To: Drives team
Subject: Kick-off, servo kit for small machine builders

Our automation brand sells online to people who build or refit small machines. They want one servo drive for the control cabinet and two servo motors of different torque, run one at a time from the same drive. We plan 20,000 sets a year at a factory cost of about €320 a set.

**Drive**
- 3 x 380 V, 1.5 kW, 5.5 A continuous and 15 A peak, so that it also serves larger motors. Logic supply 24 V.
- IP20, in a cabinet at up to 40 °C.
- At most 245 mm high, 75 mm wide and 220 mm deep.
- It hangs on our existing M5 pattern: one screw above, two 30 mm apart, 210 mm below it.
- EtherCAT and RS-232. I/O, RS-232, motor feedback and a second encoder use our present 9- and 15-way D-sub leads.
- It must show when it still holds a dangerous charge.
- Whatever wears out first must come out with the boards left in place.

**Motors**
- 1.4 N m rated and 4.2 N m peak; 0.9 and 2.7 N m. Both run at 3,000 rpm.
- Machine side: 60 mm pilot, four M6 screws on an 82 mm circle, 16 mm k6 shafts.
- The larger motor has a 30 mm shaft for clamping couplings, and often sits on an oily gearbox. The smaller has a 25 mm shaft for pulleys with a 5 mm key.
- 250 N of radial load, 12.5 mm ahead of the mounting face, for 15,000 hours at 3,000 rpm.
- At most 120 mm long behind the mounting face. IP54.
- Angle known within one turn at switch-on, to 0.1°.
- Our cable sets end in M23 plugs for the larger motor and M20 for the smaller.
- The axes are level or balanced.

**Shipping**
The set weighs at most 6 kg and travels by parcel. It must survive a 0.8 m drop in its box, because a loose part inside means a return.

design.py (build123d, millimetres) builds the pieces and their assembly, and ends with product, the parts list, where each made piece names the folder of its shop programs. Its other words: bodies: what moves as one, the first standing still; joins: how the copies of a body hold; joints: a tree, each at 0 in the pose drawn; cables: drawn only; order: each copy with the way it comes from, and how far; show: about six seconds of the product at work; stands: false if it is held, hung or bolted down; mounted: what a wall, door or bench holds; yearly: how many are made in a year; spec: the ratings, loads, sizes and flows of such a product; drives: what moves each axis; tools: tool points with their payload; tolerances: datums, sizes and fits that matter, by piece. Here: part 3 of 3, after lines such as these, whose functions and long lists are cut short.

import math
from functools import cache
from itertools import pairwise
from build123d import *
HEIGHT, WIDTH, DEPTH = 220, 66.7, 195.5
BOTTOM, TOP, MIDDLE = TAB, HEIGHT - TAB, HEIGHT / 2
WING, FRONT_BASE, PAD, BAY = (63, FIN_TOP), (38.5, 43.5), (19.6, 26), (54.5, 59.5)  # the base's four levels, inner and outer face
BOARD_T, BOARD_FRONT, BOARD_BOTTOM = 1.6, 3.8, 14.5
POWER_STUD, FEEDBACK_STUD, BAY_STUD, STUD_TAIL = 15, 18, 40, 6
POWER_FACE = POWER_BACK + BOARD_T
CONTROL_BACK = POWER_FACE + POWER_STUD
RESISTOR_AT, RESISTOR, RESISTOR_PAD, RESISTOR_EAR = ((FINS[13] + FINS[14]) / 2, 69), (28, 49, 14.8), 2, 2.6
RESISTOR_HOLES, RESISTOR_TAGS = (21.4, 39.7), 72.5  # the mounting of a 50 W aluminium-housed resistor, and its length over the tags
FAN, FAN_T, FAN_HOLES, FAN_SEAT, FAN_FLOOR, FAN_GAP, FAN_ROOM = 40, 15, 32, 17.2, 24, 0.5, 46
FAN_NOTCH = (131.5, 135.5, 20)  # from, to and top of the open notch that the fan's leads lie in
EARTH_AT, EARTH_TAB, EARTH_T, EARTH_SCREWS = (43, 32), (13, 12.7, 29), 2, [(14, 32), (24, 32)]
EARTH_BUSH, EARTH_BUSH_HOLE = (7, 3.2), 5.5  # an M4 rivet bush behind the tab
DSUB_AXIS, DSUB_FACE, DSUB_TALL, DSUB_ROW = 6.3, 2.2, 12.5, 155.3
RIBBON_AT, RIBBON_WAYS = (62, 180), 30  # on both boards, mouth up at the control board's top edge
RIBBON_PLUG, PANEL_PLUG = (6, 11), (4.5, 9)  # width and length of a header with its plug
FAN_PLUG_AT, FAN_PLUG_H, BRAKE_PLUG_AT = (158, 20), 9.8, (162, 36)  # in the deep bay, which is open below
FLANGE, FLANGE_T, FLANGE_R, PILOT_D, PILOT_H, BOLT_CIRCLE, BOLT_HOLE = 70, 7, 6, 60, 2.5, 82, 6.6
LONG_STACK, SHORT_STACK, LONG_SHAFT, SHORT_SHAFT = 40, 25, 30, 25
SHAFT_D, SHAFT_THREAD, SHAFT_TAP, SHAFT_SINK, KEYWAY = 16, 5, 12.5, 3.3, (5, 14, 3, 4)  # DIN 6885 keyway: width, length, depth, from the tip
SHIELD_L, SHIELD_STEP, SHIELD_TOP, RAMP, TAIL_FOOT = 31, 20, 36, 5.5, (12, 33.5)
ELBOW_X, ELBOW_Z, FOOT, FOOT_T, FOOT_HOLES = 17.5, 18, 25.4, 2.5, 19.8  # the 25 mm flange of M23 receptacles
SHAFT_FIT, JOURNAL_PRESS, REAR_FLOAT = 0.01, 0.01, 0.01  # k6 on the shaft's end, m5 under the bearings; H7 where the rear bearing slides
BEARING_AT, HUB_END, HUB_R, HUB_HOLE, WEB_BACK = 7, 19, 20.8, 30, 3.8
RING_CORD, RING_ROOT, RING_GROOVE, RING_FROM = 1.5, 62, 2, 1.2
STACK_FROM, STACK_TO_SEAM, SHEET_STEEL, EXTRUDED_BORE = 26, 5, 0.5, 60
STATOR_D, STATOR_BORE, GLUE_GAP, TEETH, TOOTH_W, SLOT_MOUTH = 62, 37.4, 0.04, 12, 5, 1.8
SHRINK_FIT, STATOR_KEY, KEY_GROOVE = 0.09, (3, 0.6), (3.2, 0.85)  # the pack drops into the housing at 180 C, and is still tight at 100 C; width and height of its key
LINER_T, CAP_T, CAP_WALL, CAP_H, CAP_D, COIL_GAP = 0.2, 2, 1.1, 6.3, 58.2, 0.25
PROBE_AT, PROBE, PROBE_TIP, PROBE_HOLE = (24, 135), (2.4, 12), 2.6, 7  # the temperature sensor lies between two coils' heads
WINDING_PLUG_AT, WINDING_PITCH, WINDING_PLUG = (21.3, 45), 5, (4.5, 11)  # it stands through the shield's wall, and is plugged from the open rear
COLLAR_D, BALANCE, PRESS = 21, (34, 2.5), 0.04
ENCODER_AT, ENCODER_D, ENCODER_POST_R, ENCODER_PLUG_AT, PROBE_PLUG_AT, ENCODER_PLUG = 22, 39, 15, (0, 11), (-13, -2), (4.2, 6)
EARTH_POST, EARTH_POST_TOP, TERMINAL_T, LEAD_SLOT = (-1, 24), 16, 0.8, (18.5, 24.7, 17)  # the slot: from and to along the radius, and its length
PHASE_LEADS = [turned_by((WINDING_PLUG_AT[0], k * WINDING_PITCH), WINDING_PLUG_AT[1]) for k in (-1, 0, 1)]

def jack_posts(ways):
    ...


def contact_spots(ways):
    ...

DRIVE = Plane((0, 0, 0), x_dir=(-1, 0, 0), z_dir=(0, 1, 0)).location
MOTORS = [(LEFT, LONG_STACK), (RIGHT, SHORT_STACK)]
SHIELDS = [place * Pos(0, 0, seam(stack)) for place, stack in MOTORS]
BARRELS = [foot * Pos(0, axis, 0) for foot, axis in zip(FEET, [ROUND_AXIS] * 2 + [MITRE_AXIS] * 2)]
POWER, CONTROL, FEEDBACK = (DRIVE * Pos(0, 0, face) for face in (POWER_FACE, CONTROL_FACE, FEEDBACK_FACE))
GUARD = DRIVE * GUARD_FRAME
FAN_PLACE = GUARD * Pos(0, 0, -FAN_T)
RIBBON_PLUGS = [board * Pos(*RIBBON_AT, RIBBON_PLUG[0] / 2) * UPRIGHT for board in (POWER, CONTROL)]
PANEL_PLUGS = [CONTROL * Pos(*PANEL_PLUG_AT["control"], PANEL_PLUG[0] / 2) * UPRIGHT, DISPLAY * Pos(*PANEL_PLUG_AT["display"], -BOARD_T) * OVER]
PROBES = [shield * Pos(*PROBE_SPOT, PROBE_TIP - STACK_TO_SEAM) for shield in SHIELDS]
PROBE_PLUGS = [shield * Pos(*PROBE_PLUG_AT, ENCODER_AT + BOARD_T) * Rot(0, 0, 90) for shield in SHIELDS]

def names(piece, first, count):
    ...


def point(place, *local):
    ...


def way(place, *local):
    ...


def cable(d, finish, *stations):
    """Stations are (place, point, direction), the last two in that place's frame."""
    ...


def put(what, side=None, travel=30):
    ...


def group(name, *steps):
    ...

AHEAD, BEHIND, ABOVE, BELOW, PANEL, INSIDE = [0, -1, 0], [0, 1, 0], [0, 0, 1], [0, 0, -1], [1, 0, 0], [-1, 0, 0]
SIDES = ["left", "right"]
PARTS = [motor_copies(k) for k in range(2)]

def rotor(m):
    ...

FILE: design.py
def motor_joins(m):
    return [*([*pair, "weld"] for pair in pairwise(m["stator"])), *([sheet, m["housing"], "press"] for sheet in m["stator"]),
            *([*pair, "glue"] for pair in pairwise(m["core"])), *([sheet, m["shaft"], "glue"] for sheet in m["core"]),  # the rotor's sheets are baked into a pack by their bonding varnish
            [m["insulators"][0], m["stator"][0], "glue"], [m["insulators"][1], m["stator"][-1], "glue"],
            *([liner, piece, "glue"] for pieces in (m["coils"], m["wedges"]) for liner, piece in zip(m["liners"], pieces)),  # the impregnating varnish
            [m["Winding sensor"], m["Winding board"], "glue"], [m["Winding plug"], m["Winding board"], "solder"], [m["Sensor plug"], m["Encoder board"], "solder"],
            *([coil, cap, "tie"] for coil in m["coils"] for cap in m["insulators"]), *([coil, m["Winding board"], "solder"] for coil in m["coils"]),
            *([magnet, m["bandage"], "glue"] for magnet in m["magnets"]),
            *([magnet, m["balance"][0], "glue"] for magnet in m["magnets"]),  # each is glued along its whole back, across all the laminations
            *([piece, m["shaft"], "press"] for piece in (*m["balance"], m["Front inner ring"], m["Rear inner ring"])),
            [m["Magnet holder"], m["shaft"], "glue"], [m["Sensor magnet"], m["Magnet holder"], "glue"], [m["Encoder plug"], m["Encoder board"], "solder"],
            *([bush, m["Rear shield"], "snap"] for bush in m["bushes"]),
            *([unit[0], foot, "press"] for unit, foot in zip(m["elbows"], m["feet"]))]  # an elbow is sold on its foot, and swivels stiffly aside to free the screws


def motor_order(side, m, extras):
    long = LONG_STACK + 90
    return [
        *(group(f"{side} {part} pack", put(m[part][0]), *(put(sheet, BEHIND, 5) for sheet in m[part][1:])) for part in ("core", "stator")),  # stacked on a mandrel as they leave the die
        group(f"{side} rotor", put(m["shaft"]), put(m["balance"][0], BEHIND, long), put(f"@{side} core pack", BEHIND, long), put(m["magnets"], BEHIND, long),
              put(m["balance"][1], BEHIND), {"put": [m["bandage"]], "in_place": "wound"}, put([m["Rear inner ring"], m["Rear outer ring"]], BEHIND)),
        group(f"{side} ring board", put(m["Winding board"]), put(m["Winding plug"], BEHIND)),
        group(f"{side} stator", put(f"@{side} stator pack"), put(m["liners"], BEHIND, long), put(m["insulators"][0], AHEAD), put(m["insulators"][1], BEHIND),
              {"put": m["coils"], "in_place": "wound"}, put(m["wedges"], BEHIND, long), put(f"@{side} ring board", BEHIND), put(m["Winding sensor"], BEHIND)),
        group(f"{side} body", put(m["housing"]), put(f"@{side} stator", BEHIND, long)),
        group(f"{side} shield", put(m["Rear shield"]), put(m["O-rings"][1], AHEAD), put(m["Wave washer"], AHEAD)),
        group(f"{side} encoder", put(m["Encoder board"]), put([m["Encoder plug"], m["Sensor plug"]], BEHIND)),
        group(f"{side} motor", put(m["Flange"]), put(m["O-rings"][0], BEHIND), put([m["Front outer ring"], m["Front inner ring"]], AHEAD), put(m["Bore clip"], AHEAD),
              put(f"@{side} rotor", BEHIND, long), put(m["Shaft clip"], AHEAD, 45), put(f"@{side} body", BEHIND, long), put(f"@{side} shield", BEHIND, 40),
              put(m["ties"], AHEAD, long), put(m["Magnet holder"], BEHIND), put(m["Sensor magnet"], BEHIND), put(m["bushes"], ABOVE), put(m["gaskets"], ABOVE),
              put(m["feet"], ABOVE), put(m["foot screws"], ABOVE), *(put(unit, ABOVE) for unit in m["elbows"]), put(m["Earth terminal"], BEHIND), put(m["lock washer"], BEHIND),
              put(m["Terminal screw"], BEHIND), put(f"@{side} encoder", BEHIND), put(m["encoder screws"], BEHIND), put(m["Cover gasket"], BEHIND), put(m["Encoder cover"], BEHIND), put(m["lid screws"], BEHIND), *extras),
        put(f"@{side} motor", AHEAD, 160)]


def motor_cables(k):
    shield, power, feedback = SHIELDS[k], BARRELS[2 * k], BARRELS[2 * k + 1]
    back, down, ahead, roof = (0, 0, 1), (0, -1, 0), (0, 0, -1), SHIELD_TOP - 6
    plug = CAP_H + BOARD_T - STACK_TO_SEAM + WINDING_PLUG[1]
    leads = []  # the phase leads are threaded down from the elbow, and then clicked into their plug
    for (x, y), (u, v), colour, (dx, dz) in zip([contact_spots(6)[n] for n in (4, 5, 0)], PHASE_LEADS, ("brown", "black", "grey"), ((3.5, -1), (0.8, -1), (-1, 2))):
        leads.append(cable(1.6, f"{colour} plastic", (power, (x, y, -10), back), (power, (dx, -9, dz), down), (shield, (ELBOW_X + dx, roof, ELBOW_Z + dz), down),
                           (shield, (u, v + 5, plug + 5), down), (shield, (u, v, plug), ahead)))
    x, y = contact_spots(6)[1]
    leads.append(cable(1.6, "green plastic", (power, (x, y, -10), back), (power, (-3.8, -9, -1), down), (shield, (ELBOW_X - 3.8, roof + 1, ELBOW_Z - 1), down),
                       (shield, (EARTH_POST[0] + 8.5, EARTH_POST[1], EARTH_POST_TOP + 1.5), (-1, 0, 0))))
    leads.append(cable(1, "grey plastic", (feedback, (0, 0, -10), back), (feedback, (0, -9, 0), down), (shield, (-ELBOW_X, roof, ELBOW_Z), down),
                       (shield, (-10, 21, ENCODER_AT + 4), (1, -0.6, 0.4)), (shield, (ENCODER_PLUG_AT[0], ENCODER_PLUG_AT[1] + 2.1, ENCODER_AT + BOARD_T + 5), down)))
    for side in (-0.6, 0.6):
        leads.append(cable(0.8, "white plastic", (PROBES[k], (side, 0, PROBE[1]), back), (shield, (side - 21, 12, ENCODER_AT + 2), (0, -0.4, 1)),
                           (PROBE_PLUGS[k], (side, 3, ENCODER_PLUG[1] + 3), down), (PROBE_PLUGS[k], (side, 0, ENCODER_PLUG[1]), ahead)))
    return leads

def drive_cables():
    """Each is plugged once its board is on, from the open top or underside, and has a loop to spare."""
    out, home = (0, 0, 1), (0, 0, -1)
    resistor, tag, plug = DRIVE * Pos(*RESISTOR_AT, BAY[0] - RESISTOR_PAD - RESISTOR[2] / 2), RESISTOR_TAGS / 2, POWER * Pos(*BRAKE_PLUG_AT, 14)
    notch, socket = (FAN_NOTCH[0] + FAN_NOTCH[1]) / 2, POWER * Pos(*FAN_PLUG_AT, FAN_PLUG_H)
    return [cable(1, "grey plastic", (RIBBON_PLUGS[0], (0, 0, RIBBON_PLUG[1]), out), (DRIVE, (RIBBON_AT[0], TOP - 6, CONTROL_BACK - 3), out), (RIBBON_PLUGS[1], (0, 0, RIBBON_PLUG[1]), home)),
            cable(1, "grey plastic", (PANEL_PLUGS[1], (0, 0, PANEL_PLUG[1]), out), (DRIVE, (24, 189, 33), (0, 1, -1)), (DRIVE, (26, TOP - 8, 27), (1, 0, -0.3)), (PANEL_PLUGS[0], (0, 0, PANEL_PLUG[1]), home)),
            *(cable(1, colour, (DRIVE, (notch + side, FAN_NOTCH[2] - 1.8, FAN_FLOOR + FAN_GAP), home), (DRIVE, (notch + 6, FAN_NOTCH[2] - 2 + side, POWER_FACE + 7), (1, 0, 0)),
                    (socket, (-8, side - 2, -2), (1, 0, 0.3)), (socket, (-4, side - 2, 12), (0.3, 0, 1)), (socket, (2, side - 1, 16), (1, 0, 0)), (socket, (2 * side, 0, 0), home))
              for side, colour in ((-0.6, "red plastic"), (0.6, "black plastic"))),
            cable(2.4, "white rubber", (resistor, (0, -tag, 0), (0, -1, 0)), (resistor, (-3, -tag - 9, -8), home), (plug, (4, -6, 8), (0, 1, -0.2)), (plug, (4, 0, 0), home)),
            cable(2.4, "white rubber", (resistor, (0, tag, 0), (0, 1, 0)), (resistor, (-8, tag + 9, -5), (-1, 0, -0.6)), (resistor, (-16, tag, -10), (0, -1, 0)),
                  (plug, (-4, 12, 12), (0, -1, 0)), (plug, (-4, 0, 0), home))]


def made(folder, material, finish, **more):
    return {"folder": folder, "material": material, "finish": finish, **more}


def bought(name, finish, material, grams, **more):
    return {"bought": name, "finish": finish, "material": material, "grams": grams, **more}


def thread(male, d, pitch, start, end):
    return {"male": male, "d": d, "pitch": pitch, "from": list(start), "to": list(end)}


def stud(length):
    return bought(f"hexagon spacer M3 x {length}, male and female", "brass", "brass C360", round(0.2 * length + 0.3, 1),
                  threads=[thread(True, 3, 0.5, (0, 0, 0), (0, 0, -STUD_TAIL)), thread(False, 3, 0.5, (0, 0, length), (0, 0, length - 8))])


def dsub(ways):
    name = f"D-sub socket, {ways} ways, right angle, 5 A 250 V"
    nuts = [thread(False, 2.85, 0.635, (DSUB_FACE + 1, y, z), (8.5, y, z)) for z, y in jack_posts(ways)]
    return {f"Socket {ways}": bought(name, "black plastic", "PBT-GF30 V0", 3 + ways / 3, inside="gold", threads=nuts), f"Socket shell {ways}": bought(name, "nickel", "steel DC01", ways / 4)}


CASTING, BLACK, BOARD = "aluminium A380", "#18181a paint", "FR4"
MAINS_HEADER, FAN_UNIT = "finger-safe terminal header, 6 ways, 7.62 pitch, soldered screw flanges, 630 V 16 A", "axial fan with brushless motor, 40 x 40 x 15, 12 V 2 W"
LARGE_ELBOW, SMALL_ELBOW = "angled swivel receptacle M23, 630 V 20 A", "angled swivel receptacle M20, 630 V 14 A"
SEAL_UNIT, WIRE = "radial shaft seal 17 x 35 x 5, NBR lip in a steel case", "enamelled copper winding wire, class 180"
ON_POWER = ["Power module-1", "Bus capacitor-1", "Bus capacitor-2", "Motor header-1", "Logic header-1", "Ribbon plug-1", "Fan plug-1", "Resistor plug-1"]
ON_CONTROL = ["Fieldbus socket-1", "Fieldbus socket-2", "Ribbon plug-2", "Panel plug-1", "Stacking socket-1"]
ON_DISPLAY = ["Digits-1", *names("Key switch", 1, 4)]
MAINS_PARTS = ["Mains header-1", *names("Header ear", 1, 2), *names("Header nut", 1, 2)]
RATED, PEAK, RPM = (1.4, 0.9), (4.2, 2.7), 3000

product = {
    "name": "AC servo drive with two servo motors",
    "yearly": 20000,
    "pieces": {
        "Heat sink": made("heat_sink", CASTING, "aluminium"),
        "Cover": made("cover", "PC-ABS V0", "#c6c7c4 plastic"),
        "Window": made("window", "PC", "#0c0c0e plastic", flexible=True),
        "Earth tab": made("earth_tab", "steel DC01", "zinc steel"),
        "Fan guard": made("fan_guard", "galvanised steel DX51D", "zinc steel"),
        "Insulating sheet": made("insulating_sheet", "PC V0", "black plastic"),
        "Power board": made("power_board", BOARD, "green"),
        "Control board": made("control_board", BOARD, "green"),
        "Feedback board": made("feedback_board", BOARD, "green"),
        "Display board": made("display_board", BOARD, "green"),
        "Flange": made("flange", CASTING, "aluminium"),
        "Long housing": made("long_housing", "aluminium 6063-T6", BLACK),
        "Short housing": made("short_housing", "aluminium 6063-T6", BLACK),
        "Rear shield": made("rear_shield", CASTING, BLACK),
        "Encoder cover": made("encoder_cover", CASTING, BLACK),
        "Cover gasket": made("cover_gasket", "foam", "black rubber"),  # closed-cell EPDM
        "Long shaft": made("long_shaft", "steel C45", "steel"),
        "Short shaft": made("short_shaft", "steel C45", "steel"),
        "Stator lamination": made("stator_lamination", "electrical steel M400-50A", "steel"),
        "Rotor lamination": made("rotor_lamination", "electrical steel M400-50A", "steel"),
        "End insulator": made("end_insulator", "PBT-GF30 V0", "white plastic"),
        "Balance ring": made("balance_ring", "brass C360", "brass"),
        "Magnet holder": made("magnet_holder", "brass C360", "brass"),
        "Winding board": made("winding_board", BOARD, "green"),
        "Encoder board": made("encoder_board", BOARD, "green"),
        "Power module": bought("IGBT power module FP15R12W2T4: rectifier, chopper and inverter, 1200 V 15 A, with thermistor", "#e8e4d8 plastic", "PBT-GF30 V0", 39),
        "Bus capacitor": bought("snap-in electrolytic capacitor 470 uF 400 V, 30 x 45, low-ESR inverter grade, 105 C", "black plastic", "aluminium 1050-H14", 50),
        "Braking resistor": bought("aluminium-housed braking resistor HS50, 150 ohm 50 W", "aluminium", "aluminium 6063-T6", 32),
        "Fan frame": bought(FAN_UNIT, "black plastic", "PBT-GF30 V0", 17),
        "Fan wheel": bought(FAN_UNIT, "black plastic", "PBT-GF30 V0", 8),
        "Mains header": bought(MAINS_HEADER, "#1f4a35 plastic", "PBT-GF30 V0", 5),
        "Header ear": bought(MAINS_HEADER, "#c6c7c4 plastic", "PBT-GF30 V0", 0.7),
        "Header nut": bought(MAINS_HEADER, "brass", "brass C360", 0.4),
        "Motor header": bought("finger-safe terminal header, 4 ways, 7.62 pitch, 630 V 20 A", "#e4e3cf plastic", "PBT-GF30 V0", 7),
        "Logic header": bought("terminal header, 2 x 3 ways, 5.08 pitch, 160 V 8 A", "#101612 plastic", "PBT-GF30 V0", 3),
        **dsub(9), **dsub(15),
        "Jack post": bought("D-sub jack post 4-40 UNC", "#d8c9a8 metal", "brass C360", 0.8, threads=[thread(True, 2.85, 0.635, (0, 0, 0), (0, 0, -5))]),
        "Fieldbus socket": bought("RJ45 socket with magnetics, tab up, shielded, 100 Mbit", "nickel", "PBT-GF30 V0", 5),
        "Ribbon plug": bought("keyed box header with ribbon plug, right angle, 30 ways, 2 mm pitch, 2 A", "black plastic", "PBT-GF30 V0", 3),
        "Panel plug": bought("keyed header with plug, 10 ways, 2 mm pitch, 2 A", "white plastic", "PA6 V0", 1.5),
        "Fan plug": bought("keyed header with plug, 2 ways, 2.5 pitch, 3 A", "white plastic", "PA6 V0", 0.5),
        "Resistor plug": bought("keyed header with plug, 2 ways, 7.92 pitch, 800 V 10 A", "white plastic", "PA6 V0", 2),
        "Encoder plug": bought("keyed header with plug, 12 ways, 1.25 pitch, 1 A", "white plastic", "PA6 V0", 0.7),
        "Sensor plug": bought("keyed header with plug, 2 ways, 1.25 pitch, 1 A", "white plastic", "PA6 V0", 0.2),
        "Winding plug": bought("keyed header with plug, 3 ways, 5 mm pitch, 630 V 7 A", "white plastic", "PBT-GF30 V0", 1.2),
        "Winding sensor": bought("Pt1000 winding sensor in a double glass-fibre sleeve, 2.4 x 12, 1 mA", "white plastic", "glass fibre", 0.2),
        "Light pipe": bought("press-fit light pipe for a 2 mm hole", "clear", "PC", 0.04),
        "Stacking socket": bought("board-to-board socket, 2 x 10 ways, 3 A", "black plastic", "PBT-GF30 V0", 2),
        "Stacking header": bought("board-to-board pin header, 2 x 10 ways, 3 A", "black plastic", "PBT-GF30 V0", 2),
        "Digits": bought("four-digit red LED display 3461AS, 0.36 inch, common cathode, 2 V 10 mA", "dark grey plastic", "PC", 4),
        "Key switch": bought("tactile switch 6 x 6 x 8, 2.6 N, 12 V 50 mA", "black plastic", "PA6 V0", 0.4),
        "Feedback stud": stud(FEEDBACK_STUD), "Power stud": stud(POWER_STUD), "Bay stud": stud(BAY_STUD),
        "Earth bush": bought("serrated rivet bush M4 for 2 mm sheet", "zinc steel", "free-cutting steel 11SMnPb30", 0.9, threads=[thread(False, 4, 0.7, (0, 0, -EARTH_T), (0, 0, EARTH_BUSH[1]))]),
        "Earth washer": {"bought": "ISO7089 M4", "finish": "brass"},
        "Earth lock washer": {"bought": "DIN137 M4", "finish": "#d8c9a8 metal"},
        "Lock washer": {"bought": "DIN137 M3"},
        "Bond washer": {"bought": "DIN137 M3"},
        "Module washer": bought("spring lock washer DIN 7980 M4", "zinc steel", "spring steel", 0.2),
        "Earth screw": {"bought": "ISO7045 M4x8", "finish": "#d8c9a8 metal"},
        # Screws that have no lock washer come with a locking patch on the thread
        "Fan screw": {"bought": "ISO7045 M3x20"},
        "Fan nut": {"bought": "ISO4032 M3"},
        "Guard screw": {"bought": "ISO7045 M3x8"},
        "Bond screw": {"bought": "ISO7045 M3x8"},
        "Module board screw": {"bought": "TAPPING 2.5x8"},
        "Board screw": {"bought": "ISO7045 M3x6"},
        "Sink screw": {"bought": "ISO7045 M3x8"},
        "Module screw": {"bought": "ISO4762 M4x8"},
        "Cover screw": {"bought": "ISO7380 M3x8", "finish": "nickel"},
        "Lid screw": {"bought": "ISO7045 M3x8", "finish": "blackened steel"},
        "Long tie screw": {"bought": "ISO4762 M3x75", "finish": "blackened steel"},
        "Short tie screw": {"bought": "ISO4762 M3x60", "finish": "blackened steel"},
        "Foot screw": {"bought": "ISO4762 M2.5x8", "finish": "blackened steel"},
        "Encoder screw": {"bought": "ISO7045 M2.5x6"},
        "Terminal screw": {"bought": "ISO7045 M3x6"},
        "Housing O-ring": {"bought": f"ORING {RING_ROOT}x{RING_CORD}", "material": "rubber NBR"},
        "Front outer ring": {"bought": "BEARING 6003"}, "Front inner ring": {"bought": "BEARING 6003"},
        "Rear outer ring": {"bought": "BEARING 6001"}, "Rear inner ring": {"bought": "BEARING 6001"},
        "Wave washer": bought("wave spring washer for a 28 mm bearing, 2 mm free, 40 N", "blackened steel", "spring steel", 0.4, flexible=True),
        "Bore clip": bought("retaining ring DIN 472 35 x 1.5", "blackened steel", "spring steel", 3.5, flexible=True),
        "Shaft clip": bought("retaining ring DIN 471 17 x 1", "steel", "spring steel", 0.8, flexible=True),
        "Seal case": bought(SEAL_UNIT, "steel", "steel DC01", 3.5),
        "Seal lip": bought(SEAL_UNIT, "black rubber", "rubber NBR", 1.5),
        "Long slot liner": bought("aramid slot paper 0.2 x 44", "#efe6cf plastic", "card", 0.3),
        "Short slot liner": bought("aramid slot paper 0.2 x 29", "#efe6cf plastic", "card", 0.2),
        "Long slot wedge": bought("glass-laminate slot wedge 1 x 6.8 x 44, class 180", "#c9b877 plastic", "glass fibre", 0.55),
        "Short slot wedge": bought("glass-laminate slot wedge 1 x 6.8 x 29, class 180", "#c9b877 plastic", "glass fibre", 0.36),
        "Long coil": bought(f"{WIRE}, 0.4 mm, 80 turns", "copper", "copper", 9.7),  # with its enamel, the wire fills 65 % of the coil's section
        "Short coil": bought(f"{WIRE}, 0.4 mm, 80 turns", "copper", "copper", 7),
        "Long magnet": bought("sintered NdFeB arc magnet N42SH, 40 long", "nickel", "NdFeB", 6.6),
        "Short magnet": bought("sintered NdFeB arc magnet N42SH, 25 long", "nickel", "NdFeB", 4.1),
        "Long bandage": bought("glass banding tape 0.2, resin-impregnated, 40 wide", "#d9d2b0 plastic", "glass fibre", 1.7),
        "Short bandage": bought("glass banding tape 0.2, resin-impregnated, 25 wide", "#d9d2b0 plastic", "glass fibre", 1.1),
        "Sensor magnet": bought("NdFeB disc magnet 10 x 2.5, magnetised across its diameter", "nickel", "NdFeB", 1.5),
        "Earth terminal": bought("crimp ring terminal M3, 0.75 mm2", "tin", "copper", 0.5),
        "Wire bush": bought("slit insulating snap bush for a 12 mm hole", "black plastic", "PA6 V0", 0.25, flexible=True),
        "Foot gasket": bought("flange gasket for 25 mm receptacles", "black rubber", "rubber NBR", 0.3),
        "Round foot": bought("swivel flange for M23 receptacles", BLACK, "zinc", 9),
        "Octagon foot": bought("swivel flange for M20 receptacles", BLACK, "zinc", 15),
        "Round elbow": bought(LARGE_ELBOW, BLACK, "zinc", 42),
        "Large shell": bought(LARGE_ELBOW, "stainless steel", "brass C360", 12),
        "Red seal": bought(LARGE_ELBOW, "#e8190f rubber", "rubber FKM", 0.4),
        "Blue insert": bought(LARGE_ELBOW, "#1486c8 plastic", "PBT-GF30 V0", 2),
        "Power carrier": bought(LARGE_ELBOW, "#0c5f96 plastic", "PBT-GF30 V0", 1.4),
        "Signal carrier": bought(LARGE_ELBOW, "#0c5f96 plastic", "PBT-GF30 V0", 1.4),
        "Power pin": bought(LARGE_ELBOW, "gold", "brass C360", 0.4),
        "Signal pin": bought(LARGE_ELBOW, "gold", "brass C360", 0.12),
        "Mitre elbow": bought(SMALL_ELBOW, BLACK, "zinc", 34),
        "Small shell": bought(SMALL_ELBOW, "stainless steel", "brass C360", 8),
        "Power insert": bought(SMALL_ELBOW, "black plastic", "PBT-GF30 V0", 6),
        "Signal insert": bought(SMALL_ELBOW, "black plastic", "PBT-GF30 V0", 6),
        "Coding tag": bought("self-adhesive coding tag for feedback receptacles", "#1f9a4a plastic", "PA6", 0.2)},
    "bodies": {"frame": ["Heat sink-1"], "left rotor": rotor(PARTS[0]), "right rotor": rotor(PARTS[1]), "fan wheel": ["Fan wheel-1"]},
    "joins": [["Window-1", "Cover-1", "glue"], ["Cover-1", "Heat sink-1", "snap"],  # the latches hold the cover until its four screws are in
              *([sheet, "Heat sink-1", "glue"] for sheet in names("Insulating sheet", 1, 2)), ["Insulating sheet-3", "Control board-1", "glue"],
              ["Earth bush-1", "Earth tab-1", "press"],  # its spigot's end is then riveted flush
              *([part, "Power board-1", "solder"] for part in [*ON_POWER, "Mains header-1", "Socket 15-1"]),
              *([can, "Power board-1", "glue"] for can in names("Bus capacitor", 1, 2)),  # a bead of neutral-cure silicone round each can's foot spares its pins
              *([part, "Control board-1", "solder"] for part in [*ON_CONTROL, "Socket 9-1"]),
              *([part, "Feedback board-1", "solder"] for part in ("Socket 9-2", "Socket 15-2", "Stacking header-1")),
              *([part, "Display board-1", "solder"] for part in [*ON_DISPLAY, "Panel plug-2"]),
              *motor_joins(PARTS[0]), *motor_joins(PARTS[1]), ["Seal lip-1", "Flange-1", "press"], ["Light pipe-1", "Cover-1", "press"],
              *([f"Header nut-{n}", f"Header ear-{n}", "press"] for n in (1, 2)), *([f"Header ear-{n}", "Power board-1", "solder"] for n in (1, 2)),
              ["Coding tag-1", "Octagon foot-2", "glue"]],
    "joints": [*({"name": f"{side} shaft", "type": "hinge", "on": "frame", "moves": f"{side} rotor", "at": point(place, 0, 0, BEARING_AT), "axis": AHEAD} for side, (place, _) in zip(SIDES, MOTORS)),
               {"name": "fan", "type": "hinge", "on": "frame", "moves": "fan wheel", "at": point(FAN_PLACE, 0, 0, FAN_T / 2), "axis": way(FAN_PLACE, 0, 0, 1)}],
    "drives": [*({"joint": f"{side} shaft", "by": [m["coils"][0], m["magnets"][0]], "rated": rated, "peak": peak, "speed": 6 * RPM, "brake": False}
                 for side, m, rated, peak in zip(SIDES, PARTS, RATED, PEAK)),
               {"joint": "fan", "by": ["Fan frame-1", "Fan wheel-1"], "rated": 0.001, "peak": 0.002, "speed": 12 * RPM, "brake": False}],
    "tools": [{"on": m["shaft"], "at": point(place, 0, 0, -reach), "payload_kg": 0.5} for m, (place, _), reach in zip(PARTS, MOTORS, (LONG_SHAFT, SHORT_SHAFT))],
    # Mains, 3 x 380 V 5 A from the cabinet's breaker and stop contactor: mains header, three 10 A fuses, varistors, the module's rectifier, precharge resistor and relay.
    # Bus, 540 V on two capacitors, with a neon charge lamp and two Y capacitors to earth; it is under 60 V two minutes after the mains goes off.
    # The module's inverter gives 5.5 A (15 A peak) at the motor header. Three phase sensors and a shunt in the emitters trip at 30 A, and a latch then blocks all seven gates.
    # From 680 V the chopper feeds the braking resistor, by two leads, a 1 A fuse and a wire link in the mains plug; the link comes out for an outside resistor.
    # Logic, 18 to 30 V 1 A from the logic header, by a 2 A fuse: brake output, and regulators to 5 V 1 A and to 12 V 1 A.
    # The 12 V feeds the relay, the fan (two leads) and three isolating converters: one gives the lower gates 15 V; two in series, and a regulator, give the upper ones' bootstraps 16.7 V.
    # 5 V and 3.3 V: control board by the wide ribbon, display board and keys by the narrow one, feedback board and the encoder's socket by the stacking header.
    # The enable input on the I/O socket releases the buffer that lights the gate drivers: opening it blocks the inverter's six gates, whatever the processor does.
    # Each motor takes U, V, W (1.6 A, 4.8 A peak at most) and earth by four leads from its power elbow; its encoder takes 5 V 0.1 A by a flat lead from the other elbow.
    # That lead also carries the winding sensor, whose two leads plug into the encoder board. Earth: motor header, bond stud, heat sink, earth tab; the sockets' shells go to the boards' studs.
    # The two cables from the drive to the chosen motor are made up for each machine, and are no part of the set.
    "cables": [*drive_cables(), *motor_cables(0), *motor_cables(1)],
    "order": [
        put("Heat sink-1"), put(names("Insulating sheet", 1, 2), AHEAD), put("Braking resistor-1", AHEAD, 60),
        group("earth", put("Earth tab-1"), put("Earth bush-1", INSIDE)), put("@earth", AHEAD, 60), put(names("Lock washer", 1, 2), AHEAD, 60), put(names("Sink screw", 1, 4), AHEAD, 60),
        group("feedback", put("Feedback board-1"), put(["Socket 9-2", "Socket shell 9-2"], BEHIND), put(["Socket 15-2", "Socket shell 15-2"], BEHIND), put("Stacking header-1", AHEAD)),
        put("@feedback", AHEAD, 70), put(names("Feedback stud", 1, 2), AHEAD, 60),
        group("control", put("Control board-1"), put(ON_CONTROL, BEHIND), put(["Socket 9-1", "Socket shell 9-1"], BEHIND), put("Insulating sheet-3", AHEAD)),
        put("@control", AHEAD, 50), put([*names("Power stud", 1, 2), *names("Bay stud", 1, 3), *names("Board screw", 1, 2)], AHEAD, 60),
        group("power", put("Power board-1"), put(ON_POWER, BEHIND, 50), put(names("Module board screw", 1, 4), AHEAD), put(MAINS_PARTS, BEHIND), put(["Socket 15-1", "Socket shell 15-1"], BEHIND)),
        put("@power", AHEAD, 60), put([*names("Module washer", 1, 2), *names("Bond washer", 1, 3)], AHEAD),  # the module lies in thermal grease
        put([*names("Module screw", 1, 2), *names("Bond screw", 1, 3), *names("Board screw", 3, 2)], AHEAD),
        group("fan", put("Fan guard-1"), put(["Fan frame-1", "Fan wheel-1"], way(GUARD, 0, 0, -1)), put(names("Fan screw", 1, 4), way(GUARD, 0, 0, 1)), put(names("Fan nut", 1, 4), way(GUARD, 0, 0, -1))),
        put("@fan", way(GUARD, 0, 0, 1), 40), put(names("Guard screw", 1, 2), way(GUARD, 0, 0, 1)),  # in service it comes out the same way, with the boards left on
        group("display", put("Display board-1"), put(ON_DISPLAY, PANEL), put("Panel plug-2", INSIDE)),
        put("@display", PANEL), put(names("Board screw", 5, 2), PANEL), put(names("Jack post", 1, 8), PANEL),
        put("Cover-1", PANEL, DEPTH + 10), put(names("Cover screw", 1, 2), ABOVE), put(names("Cover screw", 3, 2), BELOW, 9), put(["Window-1", "Light pipe-1"], PANEL),
        put("Earth washer-1", PANEL), put("Earth lock washer-1", PANEL), put("Earth screw-1", PANEL),
        *motor_order("left", PARTS[0], [put(["Seal case-1", "Seal lip-1"], AHEAD, 40)]), *motor_order("right", PARTS[1], [put("Coding tag-1", BEHIND)])],
    "show": [{"move": {"left shaft": 720, "fan": 1080}, "seconds": 1.6}, {"move": {"left shaft": 540, "fan": 1620}, "seconds": 0.8},
             {"move": {"right shaft": 90, "fan": 1980}, "seconds": 0.6}, {"move": {"right shaft": 180, "fan": 2340}, "seconds": 0.6},
             {"move": {"right shaft": -360, "fan": 3060}, "seconds": 1.2}, {"move": {"left shaft": 0, "right shaft": 0, "fan": 3960}, "seconds": 1.4}],
    "tolerances": {**{f"{size} housing": {"features": [{"at": [STATOR_D / 2, 0, STACK_FROM + SHORT_STACK / 2], "size": "H7"}]} for size in ("Long", "Short")},
                   "Stator lamination": {"features": [{"at": [0, (STATOR_D + SHRINK_FIT) / 2, SHEET_STEEL / 2], "size": [0, 0.085]}]},  # a new die cuts the size as drawn, and wears larger
                   "Balance ring": {"features": [{"at": [(SHAFT_D - PRESS) / 2, 0, BALANCE[1] / 2], "size": "JS7"}]},
                   "Flange": {"features": [{"at": [PILOT_D / 2, 0, -PILOT_H / 2], "size": [-0.007, 0.012]}]},  # j6
                   **{f"{size} shaft": {"features": [{"at": [(SHAFT_D + SHAFT_FIT) / 2, 0, -SHORT_SHAFT / 2], "size": [-0.009, 0.002]}]} for size in ("Long", "Short")}},  # k6, 16.001 to 16.012
    "stands": False,
    "mounted": ["Heat sink-1", "Flange-1", "Flange-2"],  # the drive hangs on a cabinet's wall, and each motor is bolted to its machine
    "spec": {"grams": 5450,
             "volts": 380, "watts": 1500, "ip": 20,
             "mates": [["Flange-1", f"PCD {BOLT_CIRCLE}"], ["Flange-2", f"PCD {BOLT_CIRCLE}"]],
             "loads": [*({"on": m["shaft"], "newtons": 250, "way": BELOW, "at": point(place, 0, 0, -SHORT_SHAFT / 2)} for m, (place, _) in zip(PARTS, MOTORS)),
                       *({"joint": f"{side} shaft", "newton_metres": peak} for side, peak in zip(SIDES, PEAK))]}}
